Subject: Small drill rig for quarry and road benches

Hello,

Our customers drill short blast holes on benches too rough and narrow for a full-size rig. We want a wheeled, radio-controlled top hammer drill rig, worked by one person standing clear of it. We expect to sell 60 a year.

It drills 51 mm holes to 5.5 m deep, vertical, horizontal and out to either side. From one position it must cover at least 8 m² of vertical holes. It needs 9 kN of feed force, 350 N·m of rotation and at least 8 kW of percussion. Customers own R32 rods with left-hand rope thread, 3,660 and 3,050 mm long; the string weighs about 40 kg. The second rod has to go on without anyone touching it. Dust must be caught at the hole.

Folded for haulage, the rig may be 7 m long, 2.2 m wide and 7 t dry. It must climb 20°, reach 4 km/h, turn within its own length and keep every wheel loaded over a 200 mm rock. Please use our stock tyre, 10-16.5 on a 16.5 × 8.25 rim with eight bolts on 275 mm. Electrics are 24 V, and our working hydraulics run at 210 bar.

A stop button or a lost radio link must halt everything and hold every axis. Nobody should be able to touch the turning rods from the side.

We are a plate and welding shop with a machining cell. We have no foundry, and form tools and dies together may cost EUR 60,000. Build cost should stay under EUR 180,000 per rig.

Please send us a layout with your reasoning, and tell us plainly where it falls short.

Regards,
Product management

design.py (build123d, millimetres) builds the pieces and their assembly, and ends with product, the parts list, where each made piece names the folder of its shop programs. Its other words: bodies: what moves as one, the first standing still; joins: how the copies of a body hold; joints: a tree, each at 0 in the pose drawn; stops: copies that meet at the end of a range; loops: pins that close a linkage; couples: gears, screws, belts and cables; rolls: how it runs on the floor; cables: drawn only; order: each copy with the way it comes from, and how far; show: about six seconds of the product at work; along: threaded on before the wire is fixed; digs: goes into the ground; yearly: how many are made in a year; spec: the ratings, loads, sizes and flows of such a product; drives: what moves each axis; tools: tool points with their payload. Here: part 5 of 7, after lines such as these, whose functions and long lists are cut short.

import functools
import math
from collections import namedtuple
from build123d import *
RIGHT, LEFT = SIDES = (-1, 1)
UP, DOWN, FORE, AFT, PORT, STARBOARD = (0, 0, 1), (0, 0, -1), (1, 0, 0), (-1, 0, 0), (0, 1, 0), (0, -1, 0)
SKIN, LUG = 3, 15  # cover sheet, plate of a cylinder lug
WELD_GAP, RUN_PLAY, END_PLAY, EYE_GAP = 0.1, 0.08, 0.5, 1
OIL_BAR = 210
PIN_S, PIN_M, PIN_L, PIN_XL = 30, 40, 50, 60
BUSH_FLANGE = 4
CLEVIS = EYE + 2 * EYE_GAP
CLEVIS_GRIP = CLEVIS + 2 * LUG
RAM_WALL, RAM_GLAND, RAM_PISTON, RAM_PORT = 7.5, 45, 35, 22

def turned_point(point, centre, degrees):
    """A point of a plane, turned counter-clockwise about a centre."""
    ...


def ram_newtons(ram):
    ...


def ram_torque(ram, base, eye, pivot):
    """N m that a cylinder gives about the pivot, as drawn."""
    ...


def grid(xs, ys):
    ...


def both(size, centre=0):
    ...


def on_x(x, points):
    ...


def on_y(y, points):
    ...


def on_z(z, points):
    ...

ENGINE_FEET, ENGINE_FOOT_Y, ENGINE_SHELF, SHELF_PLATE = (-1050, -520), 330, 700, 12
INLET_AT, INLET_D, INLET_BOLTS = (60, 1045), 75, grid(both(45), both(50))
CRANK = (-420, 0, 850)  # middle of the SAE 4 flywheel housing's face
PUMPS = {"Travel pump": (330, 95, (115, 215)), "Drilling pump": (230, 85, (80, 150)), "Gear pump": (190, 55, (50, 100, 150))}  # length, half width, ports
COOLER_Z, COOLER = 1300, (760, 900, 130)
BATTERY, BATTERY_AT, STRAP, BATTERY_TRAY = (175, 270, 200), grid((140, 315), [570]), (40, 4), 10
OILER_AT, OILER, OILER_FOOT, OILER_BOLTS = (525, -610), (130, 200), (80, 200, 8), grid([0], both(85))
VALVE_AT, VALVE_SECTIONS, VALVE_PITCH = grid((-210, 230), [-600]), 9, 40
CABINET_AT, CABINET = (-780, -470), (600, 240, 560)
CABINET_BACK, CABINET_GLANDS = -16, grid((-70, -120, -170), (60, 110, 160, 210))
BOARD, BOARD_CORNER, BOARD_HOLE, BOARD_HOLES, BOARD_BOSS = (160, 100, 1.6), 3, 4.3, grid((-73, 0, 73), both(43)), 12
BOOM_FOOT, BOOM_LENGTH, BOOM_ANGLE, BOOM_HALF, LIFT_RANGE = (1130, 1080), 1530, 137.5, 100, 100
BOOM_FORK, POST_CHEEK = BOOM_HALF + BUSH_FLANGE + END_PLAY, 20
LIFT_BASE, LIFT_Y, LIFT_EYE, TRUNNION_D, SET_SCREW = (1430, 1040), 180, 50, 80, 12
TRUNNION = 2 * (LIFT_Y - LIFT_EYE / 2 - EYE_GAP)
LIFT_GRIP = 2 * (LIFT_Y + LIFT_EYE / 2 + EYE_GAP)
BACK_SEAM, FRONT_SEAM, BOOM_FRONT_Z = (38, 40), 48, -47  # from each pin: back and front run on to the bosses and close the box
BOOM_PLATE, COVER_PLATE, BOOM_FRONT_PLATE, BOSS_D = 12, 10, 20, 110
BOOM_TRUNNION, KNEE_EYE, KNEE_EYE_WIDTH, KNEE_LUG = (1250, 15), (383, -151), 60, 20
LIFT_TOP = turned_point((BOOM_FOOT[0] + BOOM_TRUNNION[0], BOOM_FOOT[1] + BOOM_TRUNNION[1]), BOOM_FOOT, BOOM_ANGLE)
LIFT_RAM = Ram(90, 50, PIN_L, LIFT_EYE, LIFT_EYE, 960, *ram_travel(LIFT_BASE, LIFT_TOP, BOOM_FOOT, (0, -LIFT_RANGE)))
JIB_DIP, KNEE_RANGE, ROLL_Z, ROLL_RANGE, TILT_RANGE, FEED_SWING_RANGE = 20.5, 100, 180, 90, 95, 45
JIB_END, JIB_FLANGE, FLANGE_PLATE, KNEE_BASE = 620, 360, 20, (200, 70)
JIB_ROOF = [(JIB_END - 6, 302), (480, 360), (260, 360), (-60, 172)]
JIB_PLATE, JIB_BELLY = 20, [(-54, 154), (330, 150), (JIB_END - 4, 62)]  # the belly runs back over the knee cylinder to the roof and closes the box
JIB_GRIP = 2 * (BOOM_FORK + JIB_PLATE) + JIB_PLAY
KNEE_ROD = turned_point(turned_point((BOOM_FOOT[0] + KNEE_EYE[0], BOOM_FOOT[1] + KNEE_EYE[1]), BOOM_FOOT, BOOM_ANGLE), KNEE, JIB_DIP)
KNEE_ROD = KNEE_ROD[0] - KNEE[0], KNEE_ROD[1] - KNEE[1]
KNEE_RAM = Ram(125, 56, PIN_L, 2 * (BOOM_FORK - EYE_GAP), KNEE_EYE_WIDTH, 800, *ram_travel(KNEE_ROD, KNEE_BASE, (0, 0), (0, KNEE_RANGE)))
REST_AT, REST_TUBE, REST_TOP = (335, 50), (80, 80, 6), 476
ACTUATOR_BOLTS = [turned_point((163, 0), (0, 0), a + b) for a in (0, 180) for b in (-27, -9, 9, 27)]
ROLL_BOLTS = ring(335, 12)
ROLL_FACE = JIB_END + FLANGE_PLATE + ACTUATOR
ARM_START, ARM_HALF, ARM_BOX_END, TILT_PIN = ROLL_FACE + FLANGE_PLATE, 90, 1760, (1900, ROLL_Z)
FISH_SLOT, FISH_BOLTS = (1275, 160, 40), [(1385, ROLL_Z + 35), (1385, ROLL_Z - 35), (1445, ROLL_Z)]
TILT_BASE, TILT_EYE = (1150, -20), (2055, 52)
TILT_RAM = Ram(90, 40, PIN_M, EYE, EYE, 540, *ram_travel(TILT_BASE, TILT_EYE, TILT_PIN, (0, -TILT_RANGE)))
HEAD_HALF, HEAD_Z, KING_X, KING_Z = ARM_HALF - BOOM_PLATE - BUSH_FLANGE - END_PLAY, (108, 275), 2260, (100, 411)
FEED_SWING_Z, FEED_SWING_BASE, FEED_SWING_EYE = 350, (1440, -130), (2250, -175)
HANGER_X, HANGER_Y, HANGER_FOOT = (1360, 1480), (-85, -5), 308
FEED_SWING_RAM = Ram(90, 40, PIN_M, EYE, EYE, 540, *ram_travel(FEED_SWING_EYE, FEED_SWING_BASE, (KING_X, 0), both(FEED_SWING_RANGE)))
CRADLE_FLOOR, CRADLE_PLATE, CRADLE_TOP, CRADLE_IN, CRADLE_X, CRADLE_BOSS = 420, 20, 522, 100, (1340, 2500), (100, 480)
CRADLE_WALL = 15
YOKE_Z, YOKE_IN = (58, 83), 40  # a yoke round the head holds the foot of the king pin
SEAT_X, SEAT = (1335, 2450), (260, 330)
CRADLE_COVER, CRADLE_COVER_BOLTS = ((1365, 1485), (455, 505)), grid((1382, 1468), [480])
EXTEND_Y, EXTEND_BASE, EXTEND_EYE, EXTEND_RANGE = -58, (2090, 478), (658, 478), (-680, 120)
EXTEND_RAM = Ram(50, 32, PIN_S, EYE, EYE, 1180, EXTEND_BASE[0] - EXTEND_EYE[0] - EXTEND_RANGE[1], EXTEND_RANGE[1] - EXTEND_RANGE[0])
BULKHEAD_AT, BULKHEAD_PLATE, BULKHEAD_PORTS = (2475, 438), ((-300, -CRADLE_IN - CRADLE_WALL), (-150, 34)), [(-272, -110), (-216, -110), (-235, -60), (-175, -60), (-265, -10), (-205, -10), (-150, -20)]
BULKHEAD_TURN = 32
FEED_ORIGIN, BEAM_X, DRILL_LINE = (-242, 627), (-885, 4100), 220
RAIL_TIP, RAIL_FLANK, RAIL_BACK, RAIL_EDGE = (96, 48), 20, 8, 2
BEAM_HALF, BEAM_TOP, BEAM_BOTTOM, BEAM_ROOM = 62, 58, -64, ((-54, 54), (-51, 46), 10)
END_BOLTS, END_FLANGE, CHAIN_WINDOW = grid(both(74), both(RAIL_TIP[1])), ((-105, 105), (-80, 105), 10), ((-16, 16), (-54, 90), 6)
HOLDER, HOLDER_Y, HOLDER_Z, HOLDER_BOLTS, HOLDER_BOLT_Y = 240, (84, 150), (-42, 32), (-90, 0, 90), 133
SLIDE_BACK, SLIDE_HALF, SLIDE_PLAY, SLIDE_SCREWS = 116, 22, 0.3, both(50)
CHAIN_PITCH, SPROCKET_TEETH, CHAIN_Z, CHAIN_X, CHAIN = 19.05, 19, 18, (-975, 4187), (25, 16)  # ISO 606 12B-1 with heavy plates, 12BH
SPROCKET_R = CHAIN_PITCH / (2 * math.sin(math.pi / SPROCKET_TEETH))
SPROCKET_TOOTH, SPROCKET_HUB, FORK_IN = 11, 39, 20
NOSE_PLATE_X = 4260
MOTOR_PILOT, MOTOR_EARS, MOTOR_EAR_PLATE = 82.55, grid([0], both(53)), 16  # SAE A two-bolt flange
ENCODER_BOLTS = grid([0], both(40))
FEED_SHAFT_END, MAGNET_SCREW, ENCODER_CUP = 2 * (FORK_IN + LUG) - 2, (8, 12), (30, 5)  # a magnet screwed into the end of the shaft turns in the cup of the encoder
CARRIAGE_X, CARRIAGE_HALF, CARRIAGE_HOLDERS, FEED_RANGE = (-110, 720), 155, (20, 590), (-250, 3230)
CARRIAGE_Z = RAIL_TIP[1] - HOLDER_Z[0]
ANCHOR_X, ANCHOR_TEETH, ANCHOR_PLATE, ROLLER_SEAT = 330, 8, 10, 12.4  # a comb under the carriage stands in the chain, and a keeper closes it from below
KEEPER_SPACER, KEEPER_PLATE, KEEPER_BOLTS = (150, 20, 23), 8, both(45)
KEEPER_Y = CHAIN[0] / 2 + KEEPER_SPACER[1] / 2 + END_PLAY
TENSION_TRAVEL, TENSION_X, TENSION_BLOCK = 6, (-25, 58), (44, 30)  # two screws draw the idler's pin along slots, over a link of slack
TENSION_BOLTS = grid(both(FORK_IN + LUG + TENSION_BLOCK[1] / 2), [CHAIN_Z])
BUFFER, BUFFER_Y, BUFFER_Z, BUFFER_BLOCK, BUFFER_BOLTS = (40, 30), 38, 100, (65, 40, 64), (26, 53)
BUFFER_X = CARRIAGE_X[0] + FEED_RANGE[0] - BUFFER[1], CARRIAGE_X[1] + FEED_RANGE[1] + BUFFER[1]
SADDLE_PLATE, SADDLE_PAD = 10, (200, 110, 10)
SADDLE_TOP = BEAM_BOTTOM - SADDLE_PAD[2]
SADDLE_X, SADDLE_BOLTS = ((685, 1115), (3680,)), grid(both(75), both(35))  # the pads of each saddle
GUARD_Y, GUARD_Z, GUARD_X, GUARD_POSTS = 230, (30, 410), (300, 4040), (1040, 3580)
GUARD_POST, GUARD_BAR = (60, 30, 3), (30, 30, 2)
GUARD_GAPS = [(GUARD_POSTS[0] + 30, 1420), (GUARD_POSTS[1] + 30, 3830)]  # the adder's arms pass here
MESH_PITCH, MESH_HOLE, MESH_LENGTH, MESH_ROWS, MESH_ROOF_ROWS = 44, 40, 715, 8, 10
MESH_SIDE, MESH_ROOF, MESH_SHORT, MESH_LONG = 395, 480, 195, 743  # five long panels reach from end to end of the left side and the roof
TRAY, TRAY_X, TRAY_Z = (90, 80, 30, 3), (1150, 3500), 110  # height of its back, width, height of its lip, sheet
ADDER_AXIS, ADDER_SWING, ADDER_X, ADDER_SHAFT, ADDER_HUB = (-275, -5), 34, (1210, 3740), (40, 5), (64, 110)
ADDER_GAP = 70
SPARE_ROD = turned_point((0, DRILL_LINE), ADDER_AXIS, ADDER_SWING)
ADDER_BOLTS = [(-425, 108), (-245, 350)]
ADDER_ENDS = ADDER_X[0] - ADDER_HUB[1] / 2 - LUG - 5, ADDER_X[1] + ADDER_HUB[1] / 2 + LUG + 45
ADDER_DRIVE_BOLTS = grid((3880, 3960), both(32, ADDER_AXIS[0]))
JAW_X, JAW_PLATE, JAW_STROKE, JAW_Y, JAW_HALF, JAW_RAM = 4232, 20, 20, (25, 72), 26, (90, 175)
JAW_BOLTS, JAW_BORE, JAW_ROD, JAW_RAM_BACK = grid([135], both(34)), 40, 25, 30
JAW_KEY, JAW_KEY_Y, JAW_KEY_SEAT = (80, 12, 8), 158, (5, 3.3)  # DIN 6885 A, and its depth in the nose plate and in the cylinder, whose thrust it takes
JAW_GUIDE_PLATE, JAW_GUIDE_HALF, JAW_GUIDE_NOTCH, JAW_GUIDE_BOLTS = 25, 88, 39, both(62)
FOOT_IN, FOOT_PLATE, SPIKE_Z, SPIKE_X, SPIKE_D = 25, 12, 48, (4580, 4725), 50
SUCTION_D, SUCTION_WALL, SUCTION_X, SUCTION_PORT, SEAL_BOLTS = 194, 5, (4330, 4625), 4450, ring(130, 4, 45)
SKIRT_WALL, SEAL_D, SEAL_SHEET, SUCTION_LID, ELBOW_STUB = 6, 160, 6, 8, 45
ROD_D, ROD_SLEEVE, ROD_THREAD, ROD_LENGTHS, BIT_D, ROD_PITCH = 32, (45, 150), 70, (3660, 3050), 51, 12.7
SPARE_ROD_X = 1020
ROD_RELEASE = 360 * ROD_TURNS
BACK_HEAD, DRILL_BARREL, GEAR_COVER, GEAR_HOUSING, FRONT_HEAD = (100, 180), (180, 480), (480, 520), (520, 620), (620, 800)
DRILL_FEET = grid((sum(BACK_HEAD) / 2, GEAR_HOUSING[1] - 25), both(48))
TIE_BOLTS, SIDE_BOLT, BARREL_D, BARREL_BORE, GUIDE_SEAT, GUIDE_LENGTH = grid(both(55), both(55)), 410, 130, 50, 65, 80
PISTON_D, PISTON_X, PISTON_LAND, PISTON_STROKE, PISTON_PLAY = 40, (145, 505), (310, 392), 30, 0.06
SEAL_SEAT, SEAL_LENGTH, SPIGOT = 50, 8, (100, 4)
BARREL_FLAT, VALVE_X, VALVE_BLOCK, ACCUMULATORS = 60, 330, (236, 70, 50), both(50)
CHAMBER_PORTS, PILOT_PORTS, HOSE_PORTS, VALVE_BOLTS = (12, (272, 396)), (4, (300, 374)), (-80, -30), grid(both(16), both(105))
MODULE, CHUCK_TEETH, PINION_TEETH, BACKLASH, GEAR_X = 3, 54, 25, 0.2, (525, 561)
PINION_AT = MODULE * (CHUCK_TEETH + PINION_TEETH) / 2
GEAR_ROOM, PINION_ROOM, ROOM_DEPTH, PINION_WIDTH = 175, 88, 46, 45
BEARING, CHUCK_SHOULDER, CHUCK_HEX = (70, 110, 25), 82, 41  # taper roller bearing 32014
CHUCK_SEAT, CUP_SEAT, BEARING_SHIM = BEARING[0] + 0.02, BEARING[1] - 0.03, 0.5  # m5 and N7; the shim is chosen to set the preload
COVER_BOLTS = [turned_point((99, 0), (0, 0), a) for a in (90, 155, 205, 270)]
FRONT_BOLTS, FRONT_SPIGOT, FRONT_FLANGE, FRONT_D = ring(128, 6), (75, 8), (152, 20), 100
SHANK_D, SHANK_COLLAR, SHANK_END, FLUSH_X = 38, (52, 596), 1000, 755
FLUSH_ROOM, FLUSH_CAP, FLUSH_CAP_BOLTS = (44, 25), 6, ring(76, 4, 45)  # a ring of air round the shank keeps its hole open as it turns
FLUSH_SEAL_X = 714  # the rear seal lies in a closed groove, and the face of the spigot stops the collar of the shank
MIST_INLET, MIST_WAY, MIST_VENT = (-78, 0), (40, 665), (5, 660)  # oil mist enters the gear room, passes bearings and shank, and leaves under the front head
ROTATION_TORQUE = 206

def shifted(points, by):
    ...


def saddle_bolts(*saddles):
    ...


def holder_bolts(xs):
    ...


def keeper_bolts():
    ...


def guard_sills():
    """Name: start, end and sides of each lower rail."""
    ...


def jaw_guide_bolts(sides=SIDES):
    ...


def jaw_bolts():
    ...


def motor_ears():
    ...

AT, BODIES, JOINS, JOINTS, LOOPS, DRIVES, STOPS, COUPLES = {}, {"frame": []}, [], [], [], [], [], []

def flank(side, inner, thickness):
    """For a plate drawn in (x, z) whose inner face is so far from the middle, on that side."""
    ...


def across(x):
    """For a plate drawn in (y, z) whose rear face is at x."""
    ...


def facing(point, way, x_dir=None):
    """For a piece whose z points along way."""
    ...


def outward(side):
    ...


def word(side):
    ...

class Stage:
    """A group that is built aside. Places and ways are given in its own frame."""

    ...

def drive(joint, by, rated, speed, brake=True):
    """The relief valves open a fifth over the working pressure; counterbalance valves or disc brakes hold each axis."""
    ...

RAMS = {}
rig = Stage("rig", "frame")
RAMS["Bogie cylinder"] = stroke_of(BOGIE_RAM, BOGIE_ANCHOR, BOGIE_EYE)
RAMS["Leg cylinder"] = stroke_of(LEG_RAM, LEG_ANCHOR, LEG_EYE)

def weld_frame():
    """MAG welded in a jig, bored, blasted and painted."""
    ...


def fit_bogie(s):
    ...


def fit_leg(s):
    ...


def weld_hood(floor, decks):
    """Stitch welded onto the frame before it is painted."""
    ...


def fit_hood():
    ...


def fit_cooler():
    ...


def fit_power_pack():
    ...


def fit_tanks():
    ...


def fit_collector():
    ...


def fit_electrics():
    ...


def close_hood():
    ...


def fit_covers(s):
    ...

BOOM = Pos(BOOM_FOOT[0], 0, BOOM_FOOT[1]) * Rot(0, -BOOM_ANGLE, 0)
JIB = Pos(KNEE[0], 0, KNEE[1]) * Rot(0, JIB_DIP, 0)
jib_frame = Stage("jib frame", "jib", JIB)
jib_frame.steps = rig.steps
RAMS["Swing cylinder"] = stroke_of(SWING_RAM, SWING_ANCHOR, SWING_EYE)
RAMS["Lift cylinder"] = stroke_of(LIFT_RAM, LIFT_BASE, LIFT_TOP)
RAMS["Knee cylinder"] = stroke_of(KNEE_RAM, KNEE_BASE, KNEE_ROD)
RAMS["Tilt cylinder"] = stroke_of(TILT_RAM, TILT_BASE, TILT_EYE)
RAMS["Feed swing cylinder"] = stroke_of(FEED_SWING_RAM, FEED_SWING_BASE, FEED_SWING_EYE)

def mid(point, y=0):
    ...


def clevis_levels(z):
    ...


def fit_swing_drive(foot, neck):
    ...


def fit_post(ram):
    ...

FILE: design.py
def fit_boom():
    boom, inner = Stage("boom", "boom", BOOM), BOOM_HALF - BOOM_PLATE
    sides = [boom.put("Boom side", flank(RIGHT, inner, BOOM_PLATE))]
    covers = [boom.put("Boom back", way=PORT, weld=sides), boom.put("Boom front", Pos(0, 0, BOOM_FRONT_Z), PORT, weld=sides)]
    sides.append(boom.put("Boom side", flank(LEFT, inner, BOOM_PLATE), PORT, weld=covers))
    boom.put("Trunnion", facing(mid(BOOM_TRUNNION, -TRUNNION / 2), PORT, Vector(UP).rotate(Axis.Y, BOOM_ANGLE)), PORT, weld=sides)
    bosses = {x: boom.put("Boom boss", facing((x, -BOOM_HALF, 0), PORT), PORT, weld=[*sides, *covers]) for x in (0, BOOM_LENGTH)}
    for s in SIDES:
        boom.put("Knee lug", flank(s, KNEE_EYE_WIDTH / 2 + EYE_GAP, KNEE_LUG), DOWN, weld=covers[1])
    for x, sleeve in bosses.items():
        for s in SIDES:
            boom.bush(PIN_XL, sleeve, (x, s * BOOM_HALF, 0), outward(s))
    rig.take(boom)
    rig.pin(PIN_XL, 2 * (BOOM_FORK + POST_CHEEK), mid(BOOM_FOOT), STARBOARD, "post", flat=UP, aside=[(0, 0, 1500)], head_aside=[(150, 0, 0), (0, 0, 1500)])
    rig.joint("lift", "hinge", "post", "boom", mid(BOOM_FOOT), PORT, (0, LIFT_RANGE))
    knee_ram = jib_frame.ram("Knee cylinder", "knee cylinder", "jib", "boom", mid(KNEE_BASE), mid(KNEE_ROD), PORT)
    jib_frame.pin(PIN_L, KNEE_EYE_WIDTH + 2 * (EYE_GAP + KNEE_LUG), mid(KNEE_ROD), STARBOARD, "boom", aside=[(0, 120, 0), (0, 0, 1500)], head_aside=[(0, 0, 1500)])
    rams = [rig.ram("Lift cylinder", f"{word(s)} lift cylinder", "post", "boom", mid(LIFT_BASE, s * LIFT_Y), mid(LIFT_TOP, s * LIFT_Y), STARBOARD) for s in SIDES]
    for at, body in ((LIFT_BASE, "post"), (LIFT_TOP, "boom")):
        rig.pin(PIN_L, LIFT_GRIP, mid(at), STARBOARD, body)
        rig.bolts(10, 16, [mid((at[0], at[1] + (PIN_L - RUN_PLAY) / 2 + 16), SET_SCREW - TRUNNION / 2)], UP, body)
    # Two cylinders lift the boom; one is named, and the rating is that of both at the middle of the range
    drive("lift", rams[0], 2 * ram_torque(LIFT_RAM, LIFT_BASE, turned_point(LIFT_TOP, BOOM_FOOT, -LIFT_RANGE / 2), BOOM_FOOT), 8)
    return knee_ram

def fit_jib(ram):
    jib, on = Stage("jib", "jib", JIB), jib_frame
    disc = jib.put("Jib flange", facing((JIB_END, 0, ROLL_Z), FORE))
    sides = [jib.put("Jib side", flank(RIGHT, BOOM_FORK, JIB_PLATE), AFT, weld=disc)]
    covers = [jib.put("Jib roof", way=PORT, weld=sides)]
    covers.append(jib.put("Jib belly", way=PORT, weld=[*sides, *covers]))
    sides.append(jib.put("Jib side", flank(LEFT, BOOM_FORK, JIB_PLATE), PORT, weld=[disc, *covers]))
    rest = jib.put("Feed rest", Pos(*REST_AT, JIB_ROOF[1][1]), weld=covers[0])
    jib.put("Feed rest cap", Pos(*REST_AT, REST_TOP), weld=rest)
    jib.pin_stop(sides[0], (0, -BOOM_FORK - JIB_PLATE, 0), STARBOARD, FORE)
    jib.put("Rubber mount", Pos(*REST_AT, REST_TOP + SHELF_PLATE))
    on.take(jib)
    on.pin(PIN_XL, JIB_GRIP, (0, -END_PLAY / 2, 0), STARBOARD, flat=FORE)
    on.pin(PIN_L, JIB_GRIP, mid(KNEE_BASE, -END_PLAY / 2), STARBOARD)
    on.joint("knee", "hinge", "boom", "jib", (0, 0, 0), STARBOARD, (0, KNEE_RANGE))
    drive("knee", ram, ram_torque(KNEE_RAM, KNEE_BASE, KNEE_ROD, (0, 0)), 8)
    actuator = on.unit({"Roll actuator": "jib", "Roll shaft": "outer jib"}, facing((JIB_END + FLANGE_PLATE, 0, ROLL_Z), FORE), UP)
    on.bolts(16, 45, on_x(JIB_END, shifted(ACTUATOR_BOLTS, (0, ROLL_Z))), AFT)
    on.joint("rollover", "hinge", "jib", "outer jib", (ROLL_FACE - 45, 0, ROLL_Z), FORE, both(ROLL_RANGE))
    drive("rollover", actuator, 12000, 15)


def fit_outer_jib():
    arm, on, inner = Stage("outer jib", "outer jib", JIB), jib_frame, ARM_HALF - BOOM_PLATE
    disc = arm.put("Roll flange", facing((ROLL_FACE, 0, ROLL_Z), FORE))
    covers = [arm.put("Outer jib cover", Pos(0, 0, z), FORE, weld=disc) for z in (ROLL_Z - ARM_HALF, ROLL_Z + inner)]
    end = arm.put("Outer jib end", facing((ARM_BOX_END - BOOM_PLATE, 0, ROLL_Z), FORE), FORE, weld=covers)
    for s in SIDES:
        side = arm.put("Outer jib side", flank(s, inner, BOOM_PLATE), outward(s), weld=[disc, end, *covers])
        arm.put("Fish plate", flank(s, ARM_HALF, COVER_PLATE), outward(s), weld=[disc, side])
        arm.put("Tilt base lug", flank(s, CLEVIS / 2, LUG), DOWN, weld=[disc, covers[0]])
    arm.pin_stop(side, mid(TILT_PIN, ARM_HALF), PORT, AFT)
    for s in SIDES:
        arm.bolts(12, 25, on_y(s * (ARM_HALF + COVER_PLATE), FISH_BOLTS), outward(s))
    on.take(arm, FORE)
    on.bolts(16, 40, on_x(ARM_START, shifted(ROLL_BOLTS, (0, ROLL_Z))), FORE, "outer jib")
    head = Stage("head", "head", JIB)
    king = head.put("King boss", Pos(KING_X, 0, KING_Z[0] - BOOM_PLATE))
    floor = head.put("Head floor", Pos(0, 0, HEAD_Z[0] - BOOM_PLATE), DOWN, weld=king)
    roof = head.put("Head roof", Pos(0, 0, HEAD_Z[1]), weld=king)
    cheeks = [head.put("Head cheek", flank(s, HEAD_HALF - LUG, LUG), outward(s), weld=[floor, roof]) for s in SIDES]
    sleeve = head.put("Head boss", facing(mid(TILT_PIN, -HEAD_HALF), PORT), PORT, weld=cheeks)
    for s in SIDES:
        head.put("Tilt lug", flank(s, CLEVIS / 2, LUG), DOWN, weld=floor)
    for z in clevis_levels(FEED_SWING_Z):
        head.put("Feed swing lever", Pos(0, 0, z), weld=king)
    for s in SIDES:
        head.bush(PIN_XL, sleeve, mid(TILT_PIN, s * HEAD_HALF), outward(s))
    head.bush(PIN_XL, king, (KING_X, 0, KING_Z[0] - BOOM_PLATE), DOWN)
    head.bush(PIN_XL, king, (KING_X, 0, KING_Z[1]), UP)
    on.take(head, FORE)
    on.pin(PIN_XL, 2 * ARM_HALF, mid(TILT_PIN), PORT, "outer jib", flat=AFT)
    on.joint("tilt", "hinge", "outer jib", "head", mid(TILT_PIN), PORT, (0, TILT_RANGE))
    ram = on.ram("Tilt cylinder", "tilt cylinder", "outer jib", "head", mid(TILT_BASE), mid(TILT_EYE), PORT, [(0, 0, -120), (0, -600, 0)])
    on.pin(PIN_M, CLEVIS_GRIP, mid(TILT_BASE), STARBOARD, "outer jib")
    on.pin(PIN_M, CLEVIS_GRIP, mid(TILT_EYE), STARBOARD, "head")
    drive("tilt", ram, 0.75 * ram_torque(TILT_RAM, TILT_BASE, TILT_EYE, TILT_PIN), 8)


BULKHEAD = Pos(BULKHEAD_AT[0], 0, BULKHEAD_AT[1]) * Rot(0, BULKHEAD_TURN, 0) * across(0)


def fit_cradle():
    cradle, on = Stage("cradle", "cradle", JIB), jib_frame
    floor = cradle.put("Cradle floor", Pos(0, 0, CRADLE_FLOOR))
    sleeve = cradle.put("Cradle boss", Pos(KING_X, 0, KING_Z[1] + BUSH_FLANGE + END_PLAY), weld=floor)
    cradle.pin_stop(sleeve, (KING_X, 0, CRADLE_BOSS[1]), UP, FORE)
    for s in SIDES:
        cradle.put("Extension lug", Pos(0, EXTEND_Y) * flank(s, CLEVIS / 2, LUG), weld=floor)
    sides = [cradle.put("Cradle side", flank(s, CRADLE_IN, CRADLE_WALL), outward(s), weld=floor) for s in SIDES]
    for x in SEAT_X:
        cradle.put("Slide seat", Pos(x, 0, CRADLE_TOP), weld=sides)
    hanger = cradle.put("Feed swing hanger", Pos(0, 0, HANGER_FOOT), DOWN, weld=floor)
    for z in clevis_levels(FEED_SWING_Z):
        cradle.put("Feed swing lug", Pos(0, 0, z), STARBOARD, weld=hanger)
    cheeks = [cradle.put("Yoke cheek", flank(s, YOKE_IN, CRADLE_PLATE), DOWN, weld=floor) for s in SIDES]
    cradle.put("Yoke arm", Pos(0, 0, YOKE_Z[0]), DOWN, weld=cheeks)
    cradle.put("Hose bulkhead", BULKHEAD, STARBOARD, weld=sides[0])
    ahead = Vector(FORE).rotate(Axis.Y, BULKHEAD_TURN)
    cradle.step([cradle.copy("Bulkhead union", BULKHEAD * Pos(p)) for p in BULKHEAD_PORTS], ahead)
    cradle.step([cradle.copy("Lock nut", BULKHEAD * Pos(p) * Rot(180, 0, 0)) for p in BULKHEAD_PORTS], [-ahead * 70, (0, -600, 0)])
    on.take(cradle, [(180, 0, 0), (0, 0, 1500)])
    on.pin(PIN_XL, CRADLE_BOSS[1] - YOKE_Z[0], (KING_X, 0, (CRADLE_BOSS[1] + YOKE_Z[0]) / 2), UP, "cradle", flat=FORE)
    on.joint("feed swing", "hinge", "head", "cradle", (KING_X, 0, KING_Z[1] - 30), UP, both(FEED_SWING_RANGE))
    base, eye = (*FEED_SWING_BASE, FEED_SWING_Z), (*FEED_SWING_EYE, FEED_SWING_Z)
    ram = on.ram("Feed swing cylinder", "feed swing cylinder", "cradle", "head", base, eye, DOWN, STARBOARD)
    on.pin(PIN_M, CLEVIS_GRIP, base, DOWN, "cradle", aside=[(0, -600, 0)])
    on.pin(PIN_M, CLEVIS_GRIP, eye, UP, "head")
    drive("feed swing", ram, 0.75 * ram_torque(FEED_SWING_RAM, FEED_SWING_BASE, FEED_SWING_EYE, (KING_X, 0)), 8)


FEED_MOTOR, ADDER_DRIVE = "orbital motor 315 cm3, 160 bar, SAE A, with spring-applied brake", f"helical rotary actuator 400 Nm at 210 bar, stops set to {ADDER_SWING} degrees, with counterbalance valve"
JAW_CYLINDER = f"block cylinder {JAW_BORE}/{JAW_ROD} x {JAW_STROKE}, {OIL_BAR} bar, with cross keyway and pilot check valve"
FEED = JIB * Pos(FEED_ORIGIN[0], 0, FEED_ORIGIN[1])
FEED_TORQUE = 655


def on_line(x):
    """For a piece that is round about the drill line, and starts at x."""
    return facing((x, 0, DRILL_LINE), FORE)


def slide_pair(stage, name, at, body, way):
    """The holder's bolts stand in clearance holes, so that each slide is set against its rail, and set again as it wears."""
    slides = Stage(name, body, stage.frame * at)
    slides.put("Slide holder")
    slides.put("Slide", way=STARBOARD)
    slides.bolts(8, 45, on_y(HOLDER_Y[1], grid(SLIDE_SCREWS, [0])), PORT)
    stage.take(slides, way)


def weld_guard():
    guard, bar = Stage("guard", "beam", FEED), GUARD_BAR[0]
    low = SADDLE_TOP - SADDLE_PLATE
    saddles = [guard.put(name, Pos(0, 0, low)) for name in ("Rear saddle", "Front saddle")]
    for saddle, pads, arm in zip(saddles, SADDLE_X, ADDER_X):
        for x in pads:
            guard.put("Saddle pad", Pos(x, 0, SADDLE_TOP), weld=saddle)
        for at in (arm - ADDER_HUB[1] / 2 - END_PLAY - LUG, arm + ADDER_HUB[1] / 2 + END_PLAY):
            guard.put("Adder lug", across(at), weld=saddle)
    for s in SIDES:
        guard.put("Beam lug", Pos(0, EXTEND_Y) * flank(s, CLEVIS / 2, LUG), DOWN, weld=saddles[0])
    rails, uprights = {}, {}
    for s in SIDES:
        uprights[s] = {x: guard.put("Guard post", Pos(x, s * GUARD_Y, SADDLE_TOP), weld=saddle) for x, saddle in zip(GUARD_POSTS, saddles)}
        rails[s] = guard.put("Guard rail", facing((GUARD_X[0], s * GUARD_Y, GUARD_Z[1] + bar / 2), FORE), weld=uprights[s].values())
        for x in (GUARD_X[0], GUARD_X[1] - bar, *[gap[1] for gap in GUARD_GAPS if s == RIGHT]):
            uprights[s][x + bar / 2] = guard.put("Guard stile", Pos(x + bar / 2, s * GUARD_Y, GUARD_Z[0]), outward(s), weld=rails[s])
    for name, (start, end, sides) in guard_sills().items():
        for s in sides:
            ends = [uprights[s][min(uprights[s], key=lambda u: abs(u - x))] for x in (start, end)]
            guard.put(name, facing((start, s * GUARD_Y, GUARD_Z[0] + bar / 2), FORE), outward(s), weld=ends)
    for x in (GUARD_X[0] + bar / 2, *GUARD_POSTS, GUARD_X[1] - bar / 2):
        guard.put("Guard tie", facing((x, bar / 2 - GUARD_Y, GUARD_Z[1] + bar / 2), PORT), weld=rails.values())
    row = [GUARD_X[0] + bar / 2 + (k + 0.5) * MESH_LONG for k in range(5)]
    height = (GUARD_Z[0] + GUARD_Z[1] + bar) / 2
    wall = lambda s, x: Pos(x, 0, height) * flank(s, GUARD_Y + bar / 2, SKIN)
    for x in (GUARD_X[0] + bar / 2 + MESH_LENGTH / 2, *[GUARD_GAPS[0][1] + 10 + (k + 0.5) * MESH_LENGTH for k in range(3)]):
        guard.put("Side mesh", wall(RIGHT, x), STARBOARD, weld=rails[RIGHT])
    guard.put("Short mesh", wall(RIGHT, (GUARD_GAPS[1][1] + GUARD_X[1]) / 2), STARBOARD, weld=rails[RIGHT])
    far = [guard.put("Left mesh", wall(LEFT, x), PORT, weld=rails[LEFT]) for x in row]
    for x in row:
        guard.put("Roof mesh", Pos(x, 0, GUARD_Z[1] + bar), weld=rails.values())
    guard.put("Hose tray", Pos(TRAY_X[0], GUARD_Y + bar / 2, TRAY_Z), [(0, -100, 0), (-3500, 0, 0)], weld=far[1:])
    return guard


def fit_adder(guard):
    y, z = ADDER_AXIS
    grippers = []
    for k, x in enumerate(ADDER_X):
        arm = Stage(f"adder arm {k + 1}", "adder", FEED)
        hub = arm.put("Adder hub", facing((x - ADDER_HUB[1] / 2, y, z), FORE))
        for at, way in ((x - ADDER_GAP / 2 - LUG, AFT), (x + ADDER_GAP / 2, FORE)):
            arm.put("Adder arm", across(at), way, weld=hub)
        grippers.append(arm.put("Rod gripper", across(x - ADDER_GAP / 2)))
        for s in SIDES:
            arm.bolts(12, 35, on_x(x + s * (ADDER_GAP / 2 + LUG), ADDER_BOLTS), (s, 0, 0))
        guard.take(arm, STARBOARD)
    shaft = guard.put("Adder shaft", facing((ADDER_ENDS[0], y, z), FORE), [(-3200, 0, 0)], "adder")
    guard.put("Shaft plug", facing((ADDER_ENDS[0], y, z), FORE), AFT, "adder", press=shaft)
    actuator = guard.unit({"Adder drive": "beam", "Adder drive shaft": "adder"}, facing((ADDER_ENDS[1], y, z), FORE), FORE)
    guard.bolts(8, 25, on_z(SADDLE_TOP - SADDLE_PLATE, ADDER_DRIVE_BOLTS), DOWN)
    for xs, d, length in ((ADDER_X, ADDER_HUB[0], 80), ([ADDER_ENDS[1] - 20], ADDER_SHAFT[0], 55)):
        guard.bolts(12, length, [(x, y - d / 2, z) for x in xs], STARBOARD, "adder")
        guard.step([guard.copy("Nut M12", facing((x, y + d / 2, z), PORT), "adder") for x in xs], PORT, 600)
    guard.put("Spare rod", facing((SPARE_ROD_X, *SPARE_ROD), FORE), [(-4000, 0, 0)], "adder", clamp=grippers)
    guard.joint("rod adder", "hinge", "beam", "adder", (ADDER_X[0] + ADDER_HUB[1] / 2 + LUG / 2, y, z), AFT, (0, ADDER_SWING), after={"rod coupling": ROD_RELEASE})
    drive("rod adder", actuator, 400, 30)


def build_nose():
    nose = Stage("nose", "beam", FEED)
    base = nose.put("End flange", across(BEAM_X[1]))
    cheeks = [nose.put("Idler cheek", flank(s, FORK_IN, LUG), FORE, weld=base) for s in SIDES]
    plate = nose.put("Nose plate", across(NOSE_PLATE_X), FORE, weld=cheeks)
    feet = [nose.put("Foot plate", flank(s, FOOT_IN, FOOT_PLATE), FORE, weld=plate) for s in SIDES]
    nose.put("Spike", facing((SPIKE_X[0], 0, SPIKE_Z), FORE), FORE, weld=feet)
    head = Stage("suction head", "beam", FEED)
    tube = head.put("Suction tube", on_line(SUCTION_X[0]))
    head.put("Suction lid", on_line(SUCTION_X[0] - SUCTION_LID), AFT, weld=tube)
    head.put("Suction elbow", facing((SUCTION_PORT, -SUCTION_D / 2 - ELBOW_STUB, DRILL_LINE), STARBOARD), STARBOARD, weld=tube)
    JOINS.extend([tube, foot, "weld"] for foot in feet)
    nose.take(head)
    seal = SUCTION_X[0] - SUCTION_LID - SEAL_SHEET
    nose.put("Rod seal", on_line(seal))
    nose.put("Seal ring", on_line(seal - SKIN))
    nose.bolts(8, 20, on_x(seal - SKIN, shifted(SEAL_BOLTS, (0, DRILL_LINE))), AFT)
    nose.put("Rod guide", on_line(NOSE_PLATE_X), AFT, press=plate)
    sleeve = Stage("skirt", "beam", FEED)
    skirt = sleeve.put("Skirt", on_line(SUCTION_X[1]), press=tube)
    sleeve.put("Band clip", on_line(SUCTION_X[1] - 38), AFT, clamp=skirt)
    nose.take(sleeve, [(60, 0, 0), (0, 0, 400)])
    nose.put("Idler sprocket", facing((CHAIN_X[1], 0, CHAIN_Z), PORT), DOWN, "idler")
    for s in SIDES:
        nose.put("Tension block", Pos(CHAIN_X[1], 0, CHAIN_Z) * flank(s, FORK_IN + LUG, TENSION_BLOCK[1]), outward(s))
    nose.pin(PIN_S, 2 * (FORK_IN + LUG + TENSION_BLOCK[1]), (CHAIN_X[1], 0, CHAIN_Z), STARBOARD)
    nose.step([nose.copy("Nut M10", facing(p, AFT)) for p in on_x(NOSE_PLATE_X, TENSION_BOLTS)], DOWN)
    nose.bolts(10, 55, on_x(NOSE_PLATE_X + FLANGE_PLATE, TENSION_BOLTS), FORE)
    nose.joint("idler", "hinge", "beam", "idler", (CHAIN_X[1], 0, CHAIN_Z), PORT)
    for s in SIDES:
        name, at = f"{word(s)} jaw", facing((JAW_X, 0, DRILL_LINE), FORE, outward(s))
        clamp = Stage(name, name, FEED)
        ram = clamp.unit({"Jaw cylinder": "beam", "Jaw piston": name}, at)
        clamp.put("Jaw", at * Pos(0, 0, -JAW_PLATE / 2), outward(-s))
        nose.put("Jaw key", Pos(0, s * JAW_KEY_Y, DRILL_LINE) * across(NOSE_PLATE_X + JAW_KEY_SEAT[0] - JAW_KEY[2]), [(-20, 0, 0), (0, s * 600, 0)])
        nose.take(clamp, [(-10, 0, 0), (0, s * 600, 0)])
        nose.joint(name, "slide", "beam", name, (JAW_X, s * JAW_RAM[0], DRILL_LINE), outward(-s), (0, JAW_STROKE))
        drive(name, ram, OIL_BAR / 10 * math.pi / 4 * JAW_BORE ** 2, 40)
    nose.bolts(10, 75, on_x(JAW_X - JAW_RAM_BACK, jaw_bolts()), AFT)
    nose.step([nose.copy("Jaw guide", Pos(0, 0, jaw_guide_bolts([s])[0][1] - JAW_GUIDE_PLATE / 2)) for s in SIDES], AFT, 100)
    nose.bolts(10, 55, on_x(JAW_X - JAW_PLATE / 2, jaw_guide_bolts()), AFT)
    return nose


def build_tail():
    tail, hub = Stage("tail", "beam", FEED), (CHAIN_X[0], CHAIN_Z)
    base = tail.put("End flange", across(BEAM_X[0] - LUG))
    tail.put("Encoder cheek", flank(RIGHT, FORK_IN, LUG), AFT, weld=base)
    tail.put("Motor cheek", flank(LEFT, FORK_IN, LUG), AFT, weld=base)
    tail.put("Drive sprocket", facing(mid(hub), STARBOARD), AFT, "sprocket")
    tail.put("Depth encoder", facing(mid(hub, -FORK_IN - LUG), STARBOARD), STARBOARD)
    tail.bolts(6, 16, on_y(-FORK_IN - LUG - 5, shifted(ENCODER_BOLTS, hub)), STARBOARD)
    return tail


def fit_feed():
    feed, hub, length = Stage("feed", "beam", FEED), (CHAIN_X[0], CHAIN_Z), BEAM_X[1] - BEAM_X[0]
    feed.put("Feed beam")
    for y, z in grid(SIDES, both(RAIL_TIP[1])):
        feed.put("Rail strip", Pos(BEAM_X[0], y * RAIL_TIP[0], z) * Rot(90 - 90 * y, 0, 0), [(length + 50, 0, 0)])
    guard = weld_guard()
    fit_adder(guard)
    feed.take(guard, [(0, 0, -2), (length, 0, 0)])
    feed.bolts(10, 35, on_z(SADDLE_TOP - SADDLE_PLATE, saddle_bolts(*SADDLE_X)), DOWN)

    def buffers(x, way):
        for y in both(BUFFER_Y):
            stop = Stage(f"buffer {len(AT.get('Buffer', [])) + 1}", "beam", FEED * Pos(x, y, BEAM_TOP) * Rot(0, 0, 90 - 90 * way))
            stop.put("Buffer block")
            stop.put("Buffer", facing((0, 0, BUFFER_Z - BEAM_TOP), AFT), AFT)
            feed.take(stop, [(0, 0, 15), (way * 900, 0, 0)])
        feed.bolts(8, 75, on_z(BEAM_TOP + BUFFER_BLOCK[2], grid([x + way * a for a in BUFFER_BOLTS], both(BUFFER_Y))), UP)

    buffers(BUFFER_X[1], 1)
    feed.take(build_nose(), FORE)
    for s in SIDES:
        feed.bolts(10, 40, on_x(BEAM_X[1] + LUG, [p for p in END_BOLTS if p[0] * s > 0]), FORE, aside=[(0, s * 600, 0)])
    feed.put("Starter rod", on_line(SHANK_END - ROD_THREAD), [(-length - 600, 0, 0)], "rod")
    feed.put("Bit", on_line(SHANK_END - ROD_THREAD + ROD_LENGTHS[0]), FORE, "rod")
    feed.take(build_carriage(), [(-2200, 0, 0)])
    buffers(BUFFER_X[0], -1)
    feed.take(build_tail(), AFT)
    for s in SIDES:
        feed.bolts(10, 40, on_x(BEAM_X[0] - LUG, [p for p in END_BOLTS if p[0] * s > 0]), AFT, aside=[(0, s * 600, 0)])
    driver = Stage("feed motor", "beam", FEED * facing(mid(hub, FORK_IN + LUG), STARBOARD))
    motor = driver.unit({"Feed motor": "beam", "Feed motor shaft": "sprocket"}, Location())
    driver.put("Encoder magnet", Pos(0, 0, FEED_SHAFT_END), body="sprocket")
    feed.take(driver, PORT)
    feed.bolts(12, 30, on_y(FORK_IN + LUG + MOTOR_EAR_PLATE, shifted(MOTOR_EARS, hub)), PORT)
    feed.steps.append({"put": [feed.copy("Feed chain", Plane.XZ.location)], "in_place": "threaded"})
    feed.joint("sprocket", "hinge", "beam", "sprocket", mid(hub, FORK_IN + LUG + 8), PORT)
    feed.joint("drill feed", "slide", "beam", "carriage", (CARRIAGE_HOLDERS[0], 0, RAIL_TIP[1]), FORE, FEED_RANGE)
    feed.joint("rod coupling", "screw", "drill string", "rod", (SHANK_END - ROD_THREAD / 2, 0, DRILL_LINE), AFT, (0, ROD_RELEASE), pitch=-ROD_PITCH, comes_out=True)
    COUPLES.append({"follows": "idler", "drive": "sprocket", "between": ["Idler sprocket-1", "Drive sprocket-1"], "belt": "Feed chain-1"})
    COUPLES.append({"follows": "sprocket", "drive": "drill feed", "ratio": round(math.degrees(1 / SPROCKET_R), 4), "between": ["Drive sprocket-1", "Chain anchor-1"], "belt": "Feed chain-1"})
    STOPS.extend({"joint": "drill feed", "at": at, "between": ["Carriage-1", buffer]} for at, buffer in zip(FEED_RANGE, ("Buffer-3", "Buffer-1")))
    drive("drill feed", motor, FEED_TORQUE * 1000 / SPROCKET_R, 500)
    on = jib_frame
    base, eye = mid(EXTEND_BASE, EXTEND_Y), mid(EXTEND_EYE, EXTEND_Y)
    ram = [on.copy("Extension cylinder barrel", facing(base, PORT, AFT), "cradle"), on.copy("Extension cylinder rod", facing(eye, PORT, AFT), "beam")]
    on.step(ram, [(-1700, 0, 0), (0, -600, 0)])
    on.pin(PIN_S, CLEVIS_GRIP, base, STARBOARD, "cradle")
    on.take(feed)
    for k, (x, s) in enumerate(grid(SEAT_X, SIDES)):
        at = Pos(x, 0, FEED_ORIGIN[1] - RAIL_TIP[1]) * Rot(0, 0, 90 - 90 * s)
        slide_pair(on, f"cradle slide {k + 1}", at, "cradle", [(0, s * 86, 0), (0, 0, -16), (0, s * 600, 0)])
    for s in SIDES:
        on.bolts(12, 40, on_z(CRADLE_TOP, [p for p in holder_bolts(SEAT_X) if p[1] * s > 0]), DOWN, "cradle", aside=[(0, s * 600, 0)])
    on.put("Inclinometer", flank(RIGHT, CRADLE_IN + CRADLE_WALL, 0), STARBOARD, "cradle")
    on.bolts(8, 16, on_y(-CRADLE_IN - CRADLE_WALL - 8, CRADLE_COVER_BOLTS), STARBOARD, "cradle")
    on.pin(PIN_S, CLEVIS_GRIP, eye, STARBOARD, "beam")
    on.joint("extension", "slide", "cradle", "beam", (SEAT_X[0], 0, FEED_ORIGIN[1] - RAIL_TIP[1]), FORE, EXTEND_RANGE)
    drive("extension", ram, 0.59 * ram_newtons(EXTEND_RAM), 100)


ROTATION_MOTOR, CHUCK_BEARING = "orbital motor 100 cm3, 150 bar, SAE A", "taper roller bearing 32014, 70 x 110 x 25"


def build_drill():
    drill = Stage("rock drill", "carriage", FEED * on_line(0))
    at, back = lambda z: Pos(0, 0, z), lambda z: Pos(0, 0, z) * Rot(0, 180, 0)
    barrel = drill.put("Drill barrel", at(DRILL_BARREL[0]))
    piston = drill.put("Piston", at(PISTON_X[0]), body="piston")
    for place, end, way in ((back, DRILL_BARREL[0] - SPIGOT[1], DOWN), (at, DRILL_BARREL[1] + SPIGOT[1], UP)):
        guide = drill.put("Piston guide", place(end - way[2] * GUIDE_LENGTH), way, press=barrel)
        drill.put("Piston seal", place(end) * Rot(180, 0, 0), way, press=guide)
    cover = drill.put("Gear cover", at(GEAR_COVER[0]))
    drill.put("Back head", at(BACK_HEAD[0]), DOWN)
    drill.step([drill.copy("Side bolt", facing(p, DOWN)) for p in on_z(BACK_HEAD[0], TIE_BOLTS)], DOWN)
    drill.put("Breather", back(BACK_HEAD[0]), DOWN)
    motor = drill.unit({"Rotation motor": "carriage", "Rotation motor shaft": "pinion"}, Pos(PINION_AT, 0, GEAR_COVER[0]), [(0, 0, -90), (300, 0, 0)])
    pinion = drill.put("Pinion", Pos(PINION_AT, 0, GEAR_HOUSING[0] + END_PLAY), body="pinion")
    rings = {"Chuck bearing cup": "carriage", "Chuck bearing cone": "drill string"}
    drill.put("Bearing shim", at(GEAR_COVER[1] - BEARING[2] - BEARING_SHIM))
    bearings = [drill.unit(rings, at(GEAR_COVER[1] - BEARING[2]))]
    chuck = drill.put("Chuck", at(GEAR_X[0]), body="drill string")
    bearings.append(drill.unit(rings, back(GEAR_HOUSING[0] + ROOM_DEPTH + BEARING[2])))
    housing = drill.put("Gear housing", at(GEAR_HOUSING[0]))
    for (cup, cone), seat in zip(bearings, (cover, housing)):
        JOINS.extend([[cup, seat, "press"], [cone, chuck, "press"]])
    drill.bolts(10, 60, on_z(GEAR_COVER[0], COVER_BOLTS), DOWN)
    drill.bolts(12, 75, on_z(GEAR_COVER[0] - MOTOR_EAR_PLATE, motor_ears()), DOWN)
    drill.put("Percussion valve", Pos(0, BARREL_FLAT, VALVE_X), PORT)
    drill.bolts(8, 65, on_y(BARREL_FLAT + VALVE_BLOCK[2], shifted(VALVE_BOLTS, (0, VALVE_X))), PORT)
    for x in ACCUMULATORS:
        drill.put("Accumulator", facing((0, BARREL_FLAT + VALVE_BLOCK[2], VALVE_X + x), PORT), PORT)
    drill.put("Shank", at(PISTON_X[1]), body="drill string")
    nose = Stage("front head", "carriage", drill.frame)
    head = nose.put("Front head", at(FRONT_HEAD[0]))
    nose.put("Flushing seal", at(FLUSH_SEAL_X), press=head)
    nose.put("Flushing seal", back(FRONT_HEAD[1]), press=head)
    nose.put("Flushing cap", at(FRONT_HEAD[1]))
    nose.bolts(6, 16, on_z(FRONT_HEAD[1] + FLUSH_CAP, FLUSH_CAP_BOLTS), UP)
    drill.take(nose)
    drill.bolts(10, 40, on_z(FRONT_HEAD[0] + FRONT_FLANGE[1], FRONT_BOLTS), UP)
    drill.joint("rotation", "hinge", "carriage", "drill string", (0, 0, GEAR_COVER[1] - BEARING[2] / 2), UP)
    drill.joint("rotation motor", "hinge", "carriage", "pinion", (PINION_AT, 0, GEAR_COVER[0] - 8), UP)
    drill.joint("percussion", "slide", "carriage", "piston", (0, 0, sum(PISTON_LAND) / 2), UP, (-PISTON_STROKE, 0))
    COUPLES.append({"follows": "rotation motor", "drive": "rotation", "ratio": -CHUCK_TEETH / PINION_TEETH, "between": [pinion, chuck]})
    STOPS.extend({"joint": "percussion", "at": end, "between": [piston, other]} for end, other in ((-PISTON_STROKE, "Back head-1"), (0, "Shank-1")))
    drive("rotation", motor, 0.97 * ROTATION_TORQUE * CHUCK_TEETH / PINION_TEETH, 1200, brake=False)
    drive("percussion", [barrel, piston], 0.8 * OIL_BAR / 10 * math.pi / 4 * (BARREL_BORE ** 2 - PISTON_D ** 2), 10000, brake=False)
    return drill


def build_carriage():
    carriage = Stage("carriage", "carriage", FEED)
    plate = carriage.put("Carriage", Pos(0, 0, CARRIAGE_Z))
    carriage.put("Chain anchor", Pos(ANCHOR_X) * flank(RIGHT, -ANCHOR_PLATE / 2, ANCHOR_PLATE), DOWN, weld=plate)
    for k, (x, s) in enumerate(grid(CARRIAGE_HOLDERS, SIDES)):
        slide_pair(carriage, f"carriage slide {k + 1}", Pos(x, 0, RAIL_TIP[1]) * (Rot(180, 0, 0) if s == RIGHT else Rot(0, 180, 0)), "carriage", DOWN)
    carriage.bolts(12, 40, on_z(CARRIAGE_Z + LUG, holder_bolts(CARRIAGE_HOLDERS)), UP)
    carriage.step([carriage.copy("Keeper spacer", Pos(ANCHOR_X, y, CARRIAGE_Z - KEEPER_SPACER[2])) for y in both(KEEPER_Y)], DOWN)
    carriage.put("Chain keeper", Pos(0, 0, CARRIAGE_Z - KEEPER_SPACER[2] - KEEPER_PLATE), DOWN)
    carriage.bolts(6, 45, on_z(CARRIAGE_Z + LUG, keeper_bolts()), UP)
    carriage.take(build_drill())
    carriage.bolts(12, 35, on_z(CARRIAGE_Z, DRILL_FEET), DOWN)
    return carriage


tail_floor, deck_plates, post_foot, post_neck = weld_frame()
weld_hood(tail_floor, deck_plates)
fit_hood()
fit_cooler()
fit_collector()
fit_power_pack()
fit_tanks()
fit_electrics()
swing_cylinder = fit_swing_drive(post_foot, post_neck)
close_hood()
fit_post(swing_cylinder)
for side in SIDES:
    fit_covers(side)
    fit_bogie(side)
knee_cylinder = fit_boom()
for side in SIDES:
    fit_leg(side)
fit_jib(knee_cylinder)
fit_outer_jib()
fit_cradle()
fit_feed()


# ---- Hoses and cables. A bundle in its spiral wrap, or a pair in its sleeve, is drawn as one and ends at one of its ports; tees and clips are left off
CABLES, HOSE, WRAP, LEAD = [], "#202124 rubber", "#303238 rubber", "black plastic"


def socket(copy, point, way):
    """Where a line ends on a copy, and the way out of it, in the piece's own frame."""
    piece, number = copy.rsplit("-", 1)
    place = Stage(copy, None, AT[piece][int(number) - 1])
    return [(next(body for body, copies in BODIES.items() if copy in copies), place.point(point), place.way(way))]


def along(body, *points, frame=Location()):
    return [(body, Stage(body, body, frame).point(p), None) for p in points]


def fixed(*points):
    return along("frame", *points)


def on_beam(*points, body="beam"):
    return along(body, *points, frame=FEED)


def on_jib(body, *points):
    return along(body, *points, frame=JIB)


def moved(stops, *by):
    return [(body, list(Vector(p) + Vector(by)), way) for body, p, way in stops]


def cable(d, stops, finish=HOSE):
    points = [Vector(p) for _, p, _ in stops]
    chords = [b - a for a, b in zip(points, points[1:])]
    blend = lambda a, b: max(a, b, key=abs) if not 1 / 4 < abs(a) / abs(b) < 4 else a.normalized() + b.normalized()
    ways = [(Vector(way) * (-1 if k else 1) if way else blend(a, b)).normalized() for k, ((_, _, way), a, b) in enumerate(zip(stops, [chords[0], *chords], [*chords, chords[-1]]))]
    CABLES.append({"d": d, "finish": finish, "through": [[body, [round(c, 1) for c in p], [round(c, 3) for c in way]] for (body, _, _), p, way in zip(stops, points, ways)]})


def ram_port(piece, number=1):
    ram = RAMS[piece][0] if piece in RAMS else EXTEND_RAM
    return socket(f"{piece} barrel-{number}", (1.2 * ram.pin + 33, ram.bore / 2 + RAM_WALL + 10, 0), PORT)


def valve_port(x, z=90):
    """On the inner flank of a valve bank, at that distance along the rig."""
    bank = int(x > 0)
    return socket(f"Valve bank-{bank + 1}", (x - VALVE_AT[bank][0], 60, z), PORT)


def pump_port(name, which):
    return socket(f"{name}-1", (PUMPS[name][2][which], 0, PUMPS[name][1] + 25), UP)


def pump_inlet(name):
    return socket(f"{name}-1", (PUMPS[name][0] / 2, PUMPS[name][1], 0), PORT)


def cooler_port(y, z):
    return socket("Cooler-1", (y, z - COOLER_Z, COOLER[2]), UP)


def union(number, front=False):
    return socket(f"Bulkhead union-{number}", (0, 0, 95 if front else -60), UP if front else DOWN)


def engine(point, way):
    return socket("Engine-1", Vector(point) - Vector(CRANK), way)

def lay_carrier_hoses():
    lift_loops = {RIGHT: [(850, -250, 1230), (1050, -270, 1060), (1220, -210, 985)], LEFT: [(830, -200, 1170), (900, -90, 1045), (905, 60, 1040), (1020, 200, 1020), (1220, 190, 985)]}
    suction = fixed((-625, 250, 1175), (-465, 180, 1182), (-290, 170, 1185), (-90, 65, 1135))
    cable(88, socket("Oil outlet-1", (0, 0, 40), UP) + suction[:3])
    cable(62, suction[2:] + pump_port("Drilling pump", 0))
    cable(22, suction[1:2] + fixed((-380, 250, 1070), (-290, 210, 910)) + pump_inlet("Travel pump"))
    cable(50, suction[2:3] + fixed((-160, 180, 1060), (140, 220, 900)) + pump_inlet("Gear pump"))
    cable(25, pump_port("Drilling pump", 1) + fixed((40, -70, 1080), (-120, -230, 1150), (-225, -380, 1165)) + valve_port(-230))
    cable(25, socket("Valve bank-1", (179, 0, 90), FORE) + socket("Valve bank-2", (-179, 0, 90), AFT))
    cable(18, pump_port("Gear pump", 2) + fixed((290, -50, 1060), (305, -250, 1120), (312, -400, 1124)) + valve_port(312, 50))
    back = fixed((-290, -410, 1165), (-400, -300, 1200), (-650, -345, 1380), (-1050, -350, 1560), (-1280, -290, 1630))
    cable(28, valve_port(-290) + back + cooler_port(-280, 1640))
    cable(28, cooler_port(340, 1700) + fixed((-1200, 335, 1705), (-720, 315, 1720), (-520, 360, 1725)) + socket("Return filter-1", (0, -60, 40), STARBOARD))
    for k, s in enumerate(SIDES):
        for wheel, (x, run) in enumerate(((-270, [(-350, 450), (-500, 418)]), (-230, [(-140, 485), (0, 490), (300, 450)]))):
            window = fixed((-300 + 100 * k, s * 110, 1040), (-250 + 100 * wheel, s * 230, 950), (-220 + 100 * wheel, s * 260, 780), (-215 + 90 * wheel, s * 400, 690))
            bogie = along(f"{word(s)} bogie", (x, s * 510, 660), (x, s * 555, 560), *[(a, s * 540, z) for a, z in run])
            cable(22, pump_port("Travel pump", k) + window + bogie + socket(f"Wheel motor-{2 * k + wheel + 1}", (80 - 160 * wheel, s * -25, -140), (1 - 2 * wheel, 0, 0)))
        inside = [(-170 + 40 * k, -390, 1160), (-80 + 40 * k, -290, 1090)]
        crossing = [(250, -240, 1010), (470, -270, 930)] if s == RIGHT else [(150, -200, 1070), (400, 100, 1010), (500, 300, 925)]
        cable(16, valve_port(inside[0][0]) + fixed(*inside, *crossing, (540, s * 380, 910), (545, s * 470, 910), (620, s * 555, 905)) + ram_port("Bogie cylinder", k + 1))
        inside = [(70 + 30 * k, -390, 1160), (150 + 30 * k, -290, 1080)]
        crossing = [(400, -230, 970), (600, -280, 915)] if s == RIGHT else [(330, -120, 1040), (500, 100, 990), (620, 310, 925)]
        outside = [(655, s * 380, 910), (660, s * 470, 910), (740, s * 620, 960), (920, s * 660, 960), (1050, s * 660, 925), (1220, s * 600, 900), (1310, s * 510, 900)]
        cable(16, valve_port(inside[0][0]) + fixed(*inside, *crossing, *outside) + ram_port("Leg cylinder", k + 1))
        cable(18, valve_port(130 + 30 * k, 50) + fixed((130 + 30 * k, -430, 1130), (230 + 30 * k, -300, 1100), (560, -225, 1080), (720, -215, 1190)) + along("post", *lift_loops[s]) + ram_port("Lift cylinder", k + 1))
    cable(16, valve_port(-90) + fixed((-90, -390, 1160), (20, -240, 1030), (270, -200, 700), (440, -160, 560)) + ram_port("Swing cylinder"))
    cable(22, valve_port(-55) + fixed((-55, -390, 1160), (60, -220, 1020), (200, -180, 700), (250, 30, 450)) + socket("Compressor-1", (-260, -100, 120), AFT))
    for k, y in enumerate(both(16)):
        over = [(-1280, y - 670, 2015), (-1180, -520, 2000), (-1165, y * 0.6 - 310, 1920), (-1170, y * 0.6 - 300, 1830)]
        supply = fixed((-1160, y - 300, 1450), (-950, y - 290, 1270), (-300, y - 200, 1250), (120, y - 60, 1150)) + pump_port("Gear pump", 0)
        cable(16, socket("Dust fan case-1", (60, y, 165), FORE) + fixed(*over) + (supply if k else fixed((-1190, -305, 1700)) + back[-1:]))
    cable(16, socket("Cooler-1", (45, 0, COOLER[2] + 170), FORE) + fixed((-1280, 180, 1310), (-1150, 330, 1330), (-700, 330, 1290), (-100, 200, 1240), (205, 40, 1100)) + pump_port("Gear pump", 1))
    for z, end in ((1620, 1310), (960, 1000)):
        cable(38, cooler_port(280, z) + engine((-1130, 70, end), AFT))
    cable(10, socket("Fuel tank floor-1", (0, 0, 0), DOWN) + fixed((-1370, 560, 745), (-1370, 470, 745), (-1370, 421, 800), (-1370, 421, 880), (-1340, 370, 950), (-1230, 200, 1000)) + engine((-1130, 100, 1020), AFT))


def lay_boom_hoses():
    rise = fixed((287, -495, 1165), (335, -375, 1165), (450, -325, 1165), (575, -325, 1210), (635, -325, 1330))
    knee = along("boom", (625, -325, 1530), (520, -325, 1715), (310, -325, 1830), (80, -325, 1890), (-60, -325, 1945), (-110, -325, 2078))
    knee += along("jib", (-55, -325, 2215), (80, -325, 2265), (360, -325, 2205), (780, -325, 1980), (1010, -325, 1706))
    hang = along("outer jib", (1145, -325, 1446), (1410, -325, 1265), (1720, -325, 1335)) + on_jib("cradle", (2010, -320, 170), (2110, -300, 390), (2250, -275, 490))
    inner = moved(rise, -65, 58, 0)[:3] + moved(rise, 0, 58, 0)[3:] + moved(knee + hang[:-2], 0, 58, 0) + on_jib("cradle", (2090, -262, 330), (2215, -265, 420))
    cable(50, valve_port(285) + rise + knee + hang + union(5), WRAP)
    cable(50, valve_port(220) + inner + union(1), WRAP)
    for number, (y, z) in {2: (-215, 430), 3: (-240, 475), 4: (-190, 480), 6: (-215, 515)}.items():
        cable(18, inner[-2:-1] + on_jib("cradle", (2150, (y - 262) / 2, z - 25), (2270, y, z + 5)) + union(number))
    air = fixed((690, 180, 990), (560, -20, 1060), (440, -170, 1100))
    cable(25, socket("Compressor-1", (90, 60, 590), UP) + air + inner[3:4])
    oiler = [socket("Shank oiler-1", (0, OILER[0] / 2, OILER[1] - down), PORT) for down in (30, 60)]
    cable(10, air[2:] + fixed((370, -230, 1210), (335, -330, 1235), (340, -410, 1235), (420, -450, 1240), (500, -470, 1245)) + oiler[0])
    cable(10, oiler[1] + fixed((495, -480, 1212), (400, -475, 1200)) + rise[:1])
    pulse = fixed((300, -110, 1210), (-300, -245, 1300), (-950, -300, 1330), (-1180, -290, 1500), (-1185, -300, 1760), (-1185, -300, 1840), (-1192, -350, 1900), (-1215, -440, 1878))
    cable(10, air[1:2] + pulse + socket("Pulse valve-1", (0, 28, 25), PORT))
    cable(16, inner[13:14] + along("jib", (320, -262, 2090), (262, -225, 2010), (240, -140, 1998)) + socket("Knee cylinder barrel-1", (1.2 * PIN_L + 33, KNEE_RAM.bore / 2 + RAM_WALL + 2, -RAM_PORT / 2), DOWN))
    cable(18, inner[13:14] + on_jib("jib", (560, -230, 300), (700, -190, 350), (785, -120, 330)) + socket("Roll actuator-1", (-40, 135, 155), AFT))
    cable(18, inner[16:17] + on_jib("outer jib", (1285, -150, -225), (1250, -30, -175)) + ram_port("Tilt cylinder"))
    cable(18, union(7) + on_jib("cradle", (2300, -150, 500), (2050, -150, 470), (1750, -230, 450), (1560, -280, 400)) + ram_port("Feed swing cylinder"))
    cable(10, union(7) + on_jib("cradle", (2290, -150, 510), (2100, -150, 530), (2040, -125, 548)) + ram_port("Extension cylinder"))
    cable(8, inner[-2:-1] + on_jib("cradle", (2050, -245, 405), (1960, -205, 430), (1700, -195, 430), (1530, -205, 440), (1400, -210, 450), (1355, -170, 458)) + socket("Inclinometer-1", (CRADLE_COVER[0][0] + 32, 462, 15), AFT), LEAD)


def lay_feed_hoses():
    top = on_beam((820, -215, -135))
    loop = along("cradle", (2610, -240, 1410), (2730, -250, 1190), (2700, -270, 930), (2530, -290, 680), (2200, -310, 510))
    loop += along("beam", (1740, -340, 560), (1470, -360, 870), (1250, -375, 1180), (1140, -375, 1530), (1010, -370, 1890), (880, -310, 2170))
    beside = [(body, list(Vector(p) + (Vector(1950, p[1], 1500) - Vector(p)).normalized() * 52), None) for body, p, _ in loop]
    cable(50, union(5, True) + loop + top, WRAP)
    cable(50, union(1, True) + beside + moved(top, 35, 0, 0), WRAP)
    for number in (2, 3, 4):
        cable(18, union(number, True) + loop[1:2])
    for k, z in enumerate((-50, -75)):
        tail = on_beam((700, -150, z - 20), (500, -130, z), (0, -125, z), (-500, -125, z), (-680, -90, -115), (-740, 60, -125), (-760, 220, -70), (-830, 232 + 26 * k, 10))
        cable(20, top + tail + socket("Feed motor-1", (52, 0, -188 - 26 * k), FORE))
    cable(8, top + on_beam((700, -160, -50), (500, -125, -25), (-500, -120, -20), (-900, -125, 10), (-960, -115, 18)) + socket("Depth encoder-1", (0, 0, 40), UP), LEAD)
    tray = on_beam((730, -120, -115), (690, 20, -115), (710, 150, -70), (790, 188, 60), (930, 188, 133), (1060, 190, 136), (1200, 192, 136), (2100, 192, 137), (2200, 192, 140), (2288, 191, 176), (2325, 190, 262), (2288, 190, 349))
    sleeve = on_beam((2200, 190, 385), (2100, 190, 387), (900, 190, 385), (560, 190, 385), body="carriage")
    cable(40, top + tray + sleeve)
    cable(20, sleeve[-1:] + on_beam((640, 100, 385), (735, 20, 350), body="carriage") + socket("Front head-1", (0, FRONT_D / 2, FLUSH_X - FRONT_HEAD[0]), PORT))
    cable(20, sleeve[-1:] + on_beam((440, 175, 380), (370, 158, 320), body="carriage") + socket("Rotation motor-1", (36, 30, -120), PORT))
    cable(10, sleeve[-1:] + on_beam((500, 60, 385), (445, -50, 345), (410, -80, 265), body="carriage") + socket("Gear cover-1", (*MIST_INLET, 0), DOWN))
    for z in HOSE_PORTS:
        down = on_beam((VALVE_X + z + 130, 190, 380), (VALVE_X + z + 25, 140, 330), body="carriage")
        cable(16, sleeve[-1:] + down + socket("Percussion valve-1", (VALVE_BLOCK[1] / 2 + 10, VALVE_BLOCK[2] / 2, z), FORE))
    run = on_beam((830, -190, -40), (920, -185, 0), (1150, -185, 0), (2400, -185, 0), (3500, -185, 0))
    cable(22, top + run + on_beam((3700, -175, 0), (3850, -150, 0)) + socket("Adder drive-1", (38, 0, 100), FORE))
    for k, (x, start) in enumerate(zip(ADDER_X, (run[2:3], on_beam((3680, -185, 0))))):
        cable(14, start + on_beam((x + 40, -195, 15), (x + 75, -270, 55)) + on_beam((x + 80, -370, 150), (x + 60, -400, 240), body="adder") + socket(f"Rod gripper-{k + 1}", (-322, 240, ADDER_GAP / 2), AFT))
    hang = along("cradle", (2640, -170, 1330), (2740, -170, 1110), (2920, -180, 1030)) + along("beam", (3155, -200, 995), (3375, -220, 1060), (3550, -230, 1190))
    for k, s in enumerate(SIDES):
        nose = [(4050, -215, -150), (4170, -160, 0)] if s == RIGHT else [(4030, -150, -190), (4110, 30, -160), (4190, 140, -10)]
        cable(26, union(6 + k, True) + moved(hang, 0, 25 * k, -22 * k) + on_beam(*nose) + socket(f"Jaw cylinder-{k + 1}", (135, s * -45, -10), (0, -s, 0)), WRAP)
    hang = on_beam((4200, -250, 180), (4090, -350, 0)) + along("beam", (3620, -420, 990), (3380, -450, 710), (3030, -460, 500), (2640, -440, 460))
    hang += along("outer jib", (2290, -390, 590), (1970, -250, 850), (1690, -20, 1150)) + along("boom", (1450, 220, 1430), (1170, 290, 1640), (960, 300, 1490))
    hang += along("post", (1080, 300, 1210), (1370, 280, 1030), (1670, 170, 800), (1720, -60, 600))
    inside = fixed((1480, -230, 600), (1150, -280, 640), (800, -290, 660), (400, -325, 770), (0, -334, 870), (-500, -334, 960), (-950, -334, 1040))
    cable(INLET_D, socket("Suction elbow-1", (-130, 0, 80), AFT) + hang + inside + socket("Inlet elbow-1", (100, 0, 106), FORE), "#2a2b2f rubber")


def gland(number, inward=False):
    """The two ends of a cabinet gland, in the order that a lead passes them."""
    y, z = CABINET_GLANDS[number]
    return along("frame", *[(CABINET[0] / 2 + x, y, z) for x in (-15, 22)][::-1 if inward else 1], frame=AT["Cabinet"][0])


def terminal(u, v=28):
    return socket("Relay board-1", (u + 2.5, -v, BOARD[2] + 12), UP)


def plug(box, x):
    return socket(f"{box}-1", (x, -80, 24), STARBOARD)


def pole(battery, y):
    return socket(f"Battery-{battery}", (0, y, BATTERY[2] + 18), UP)
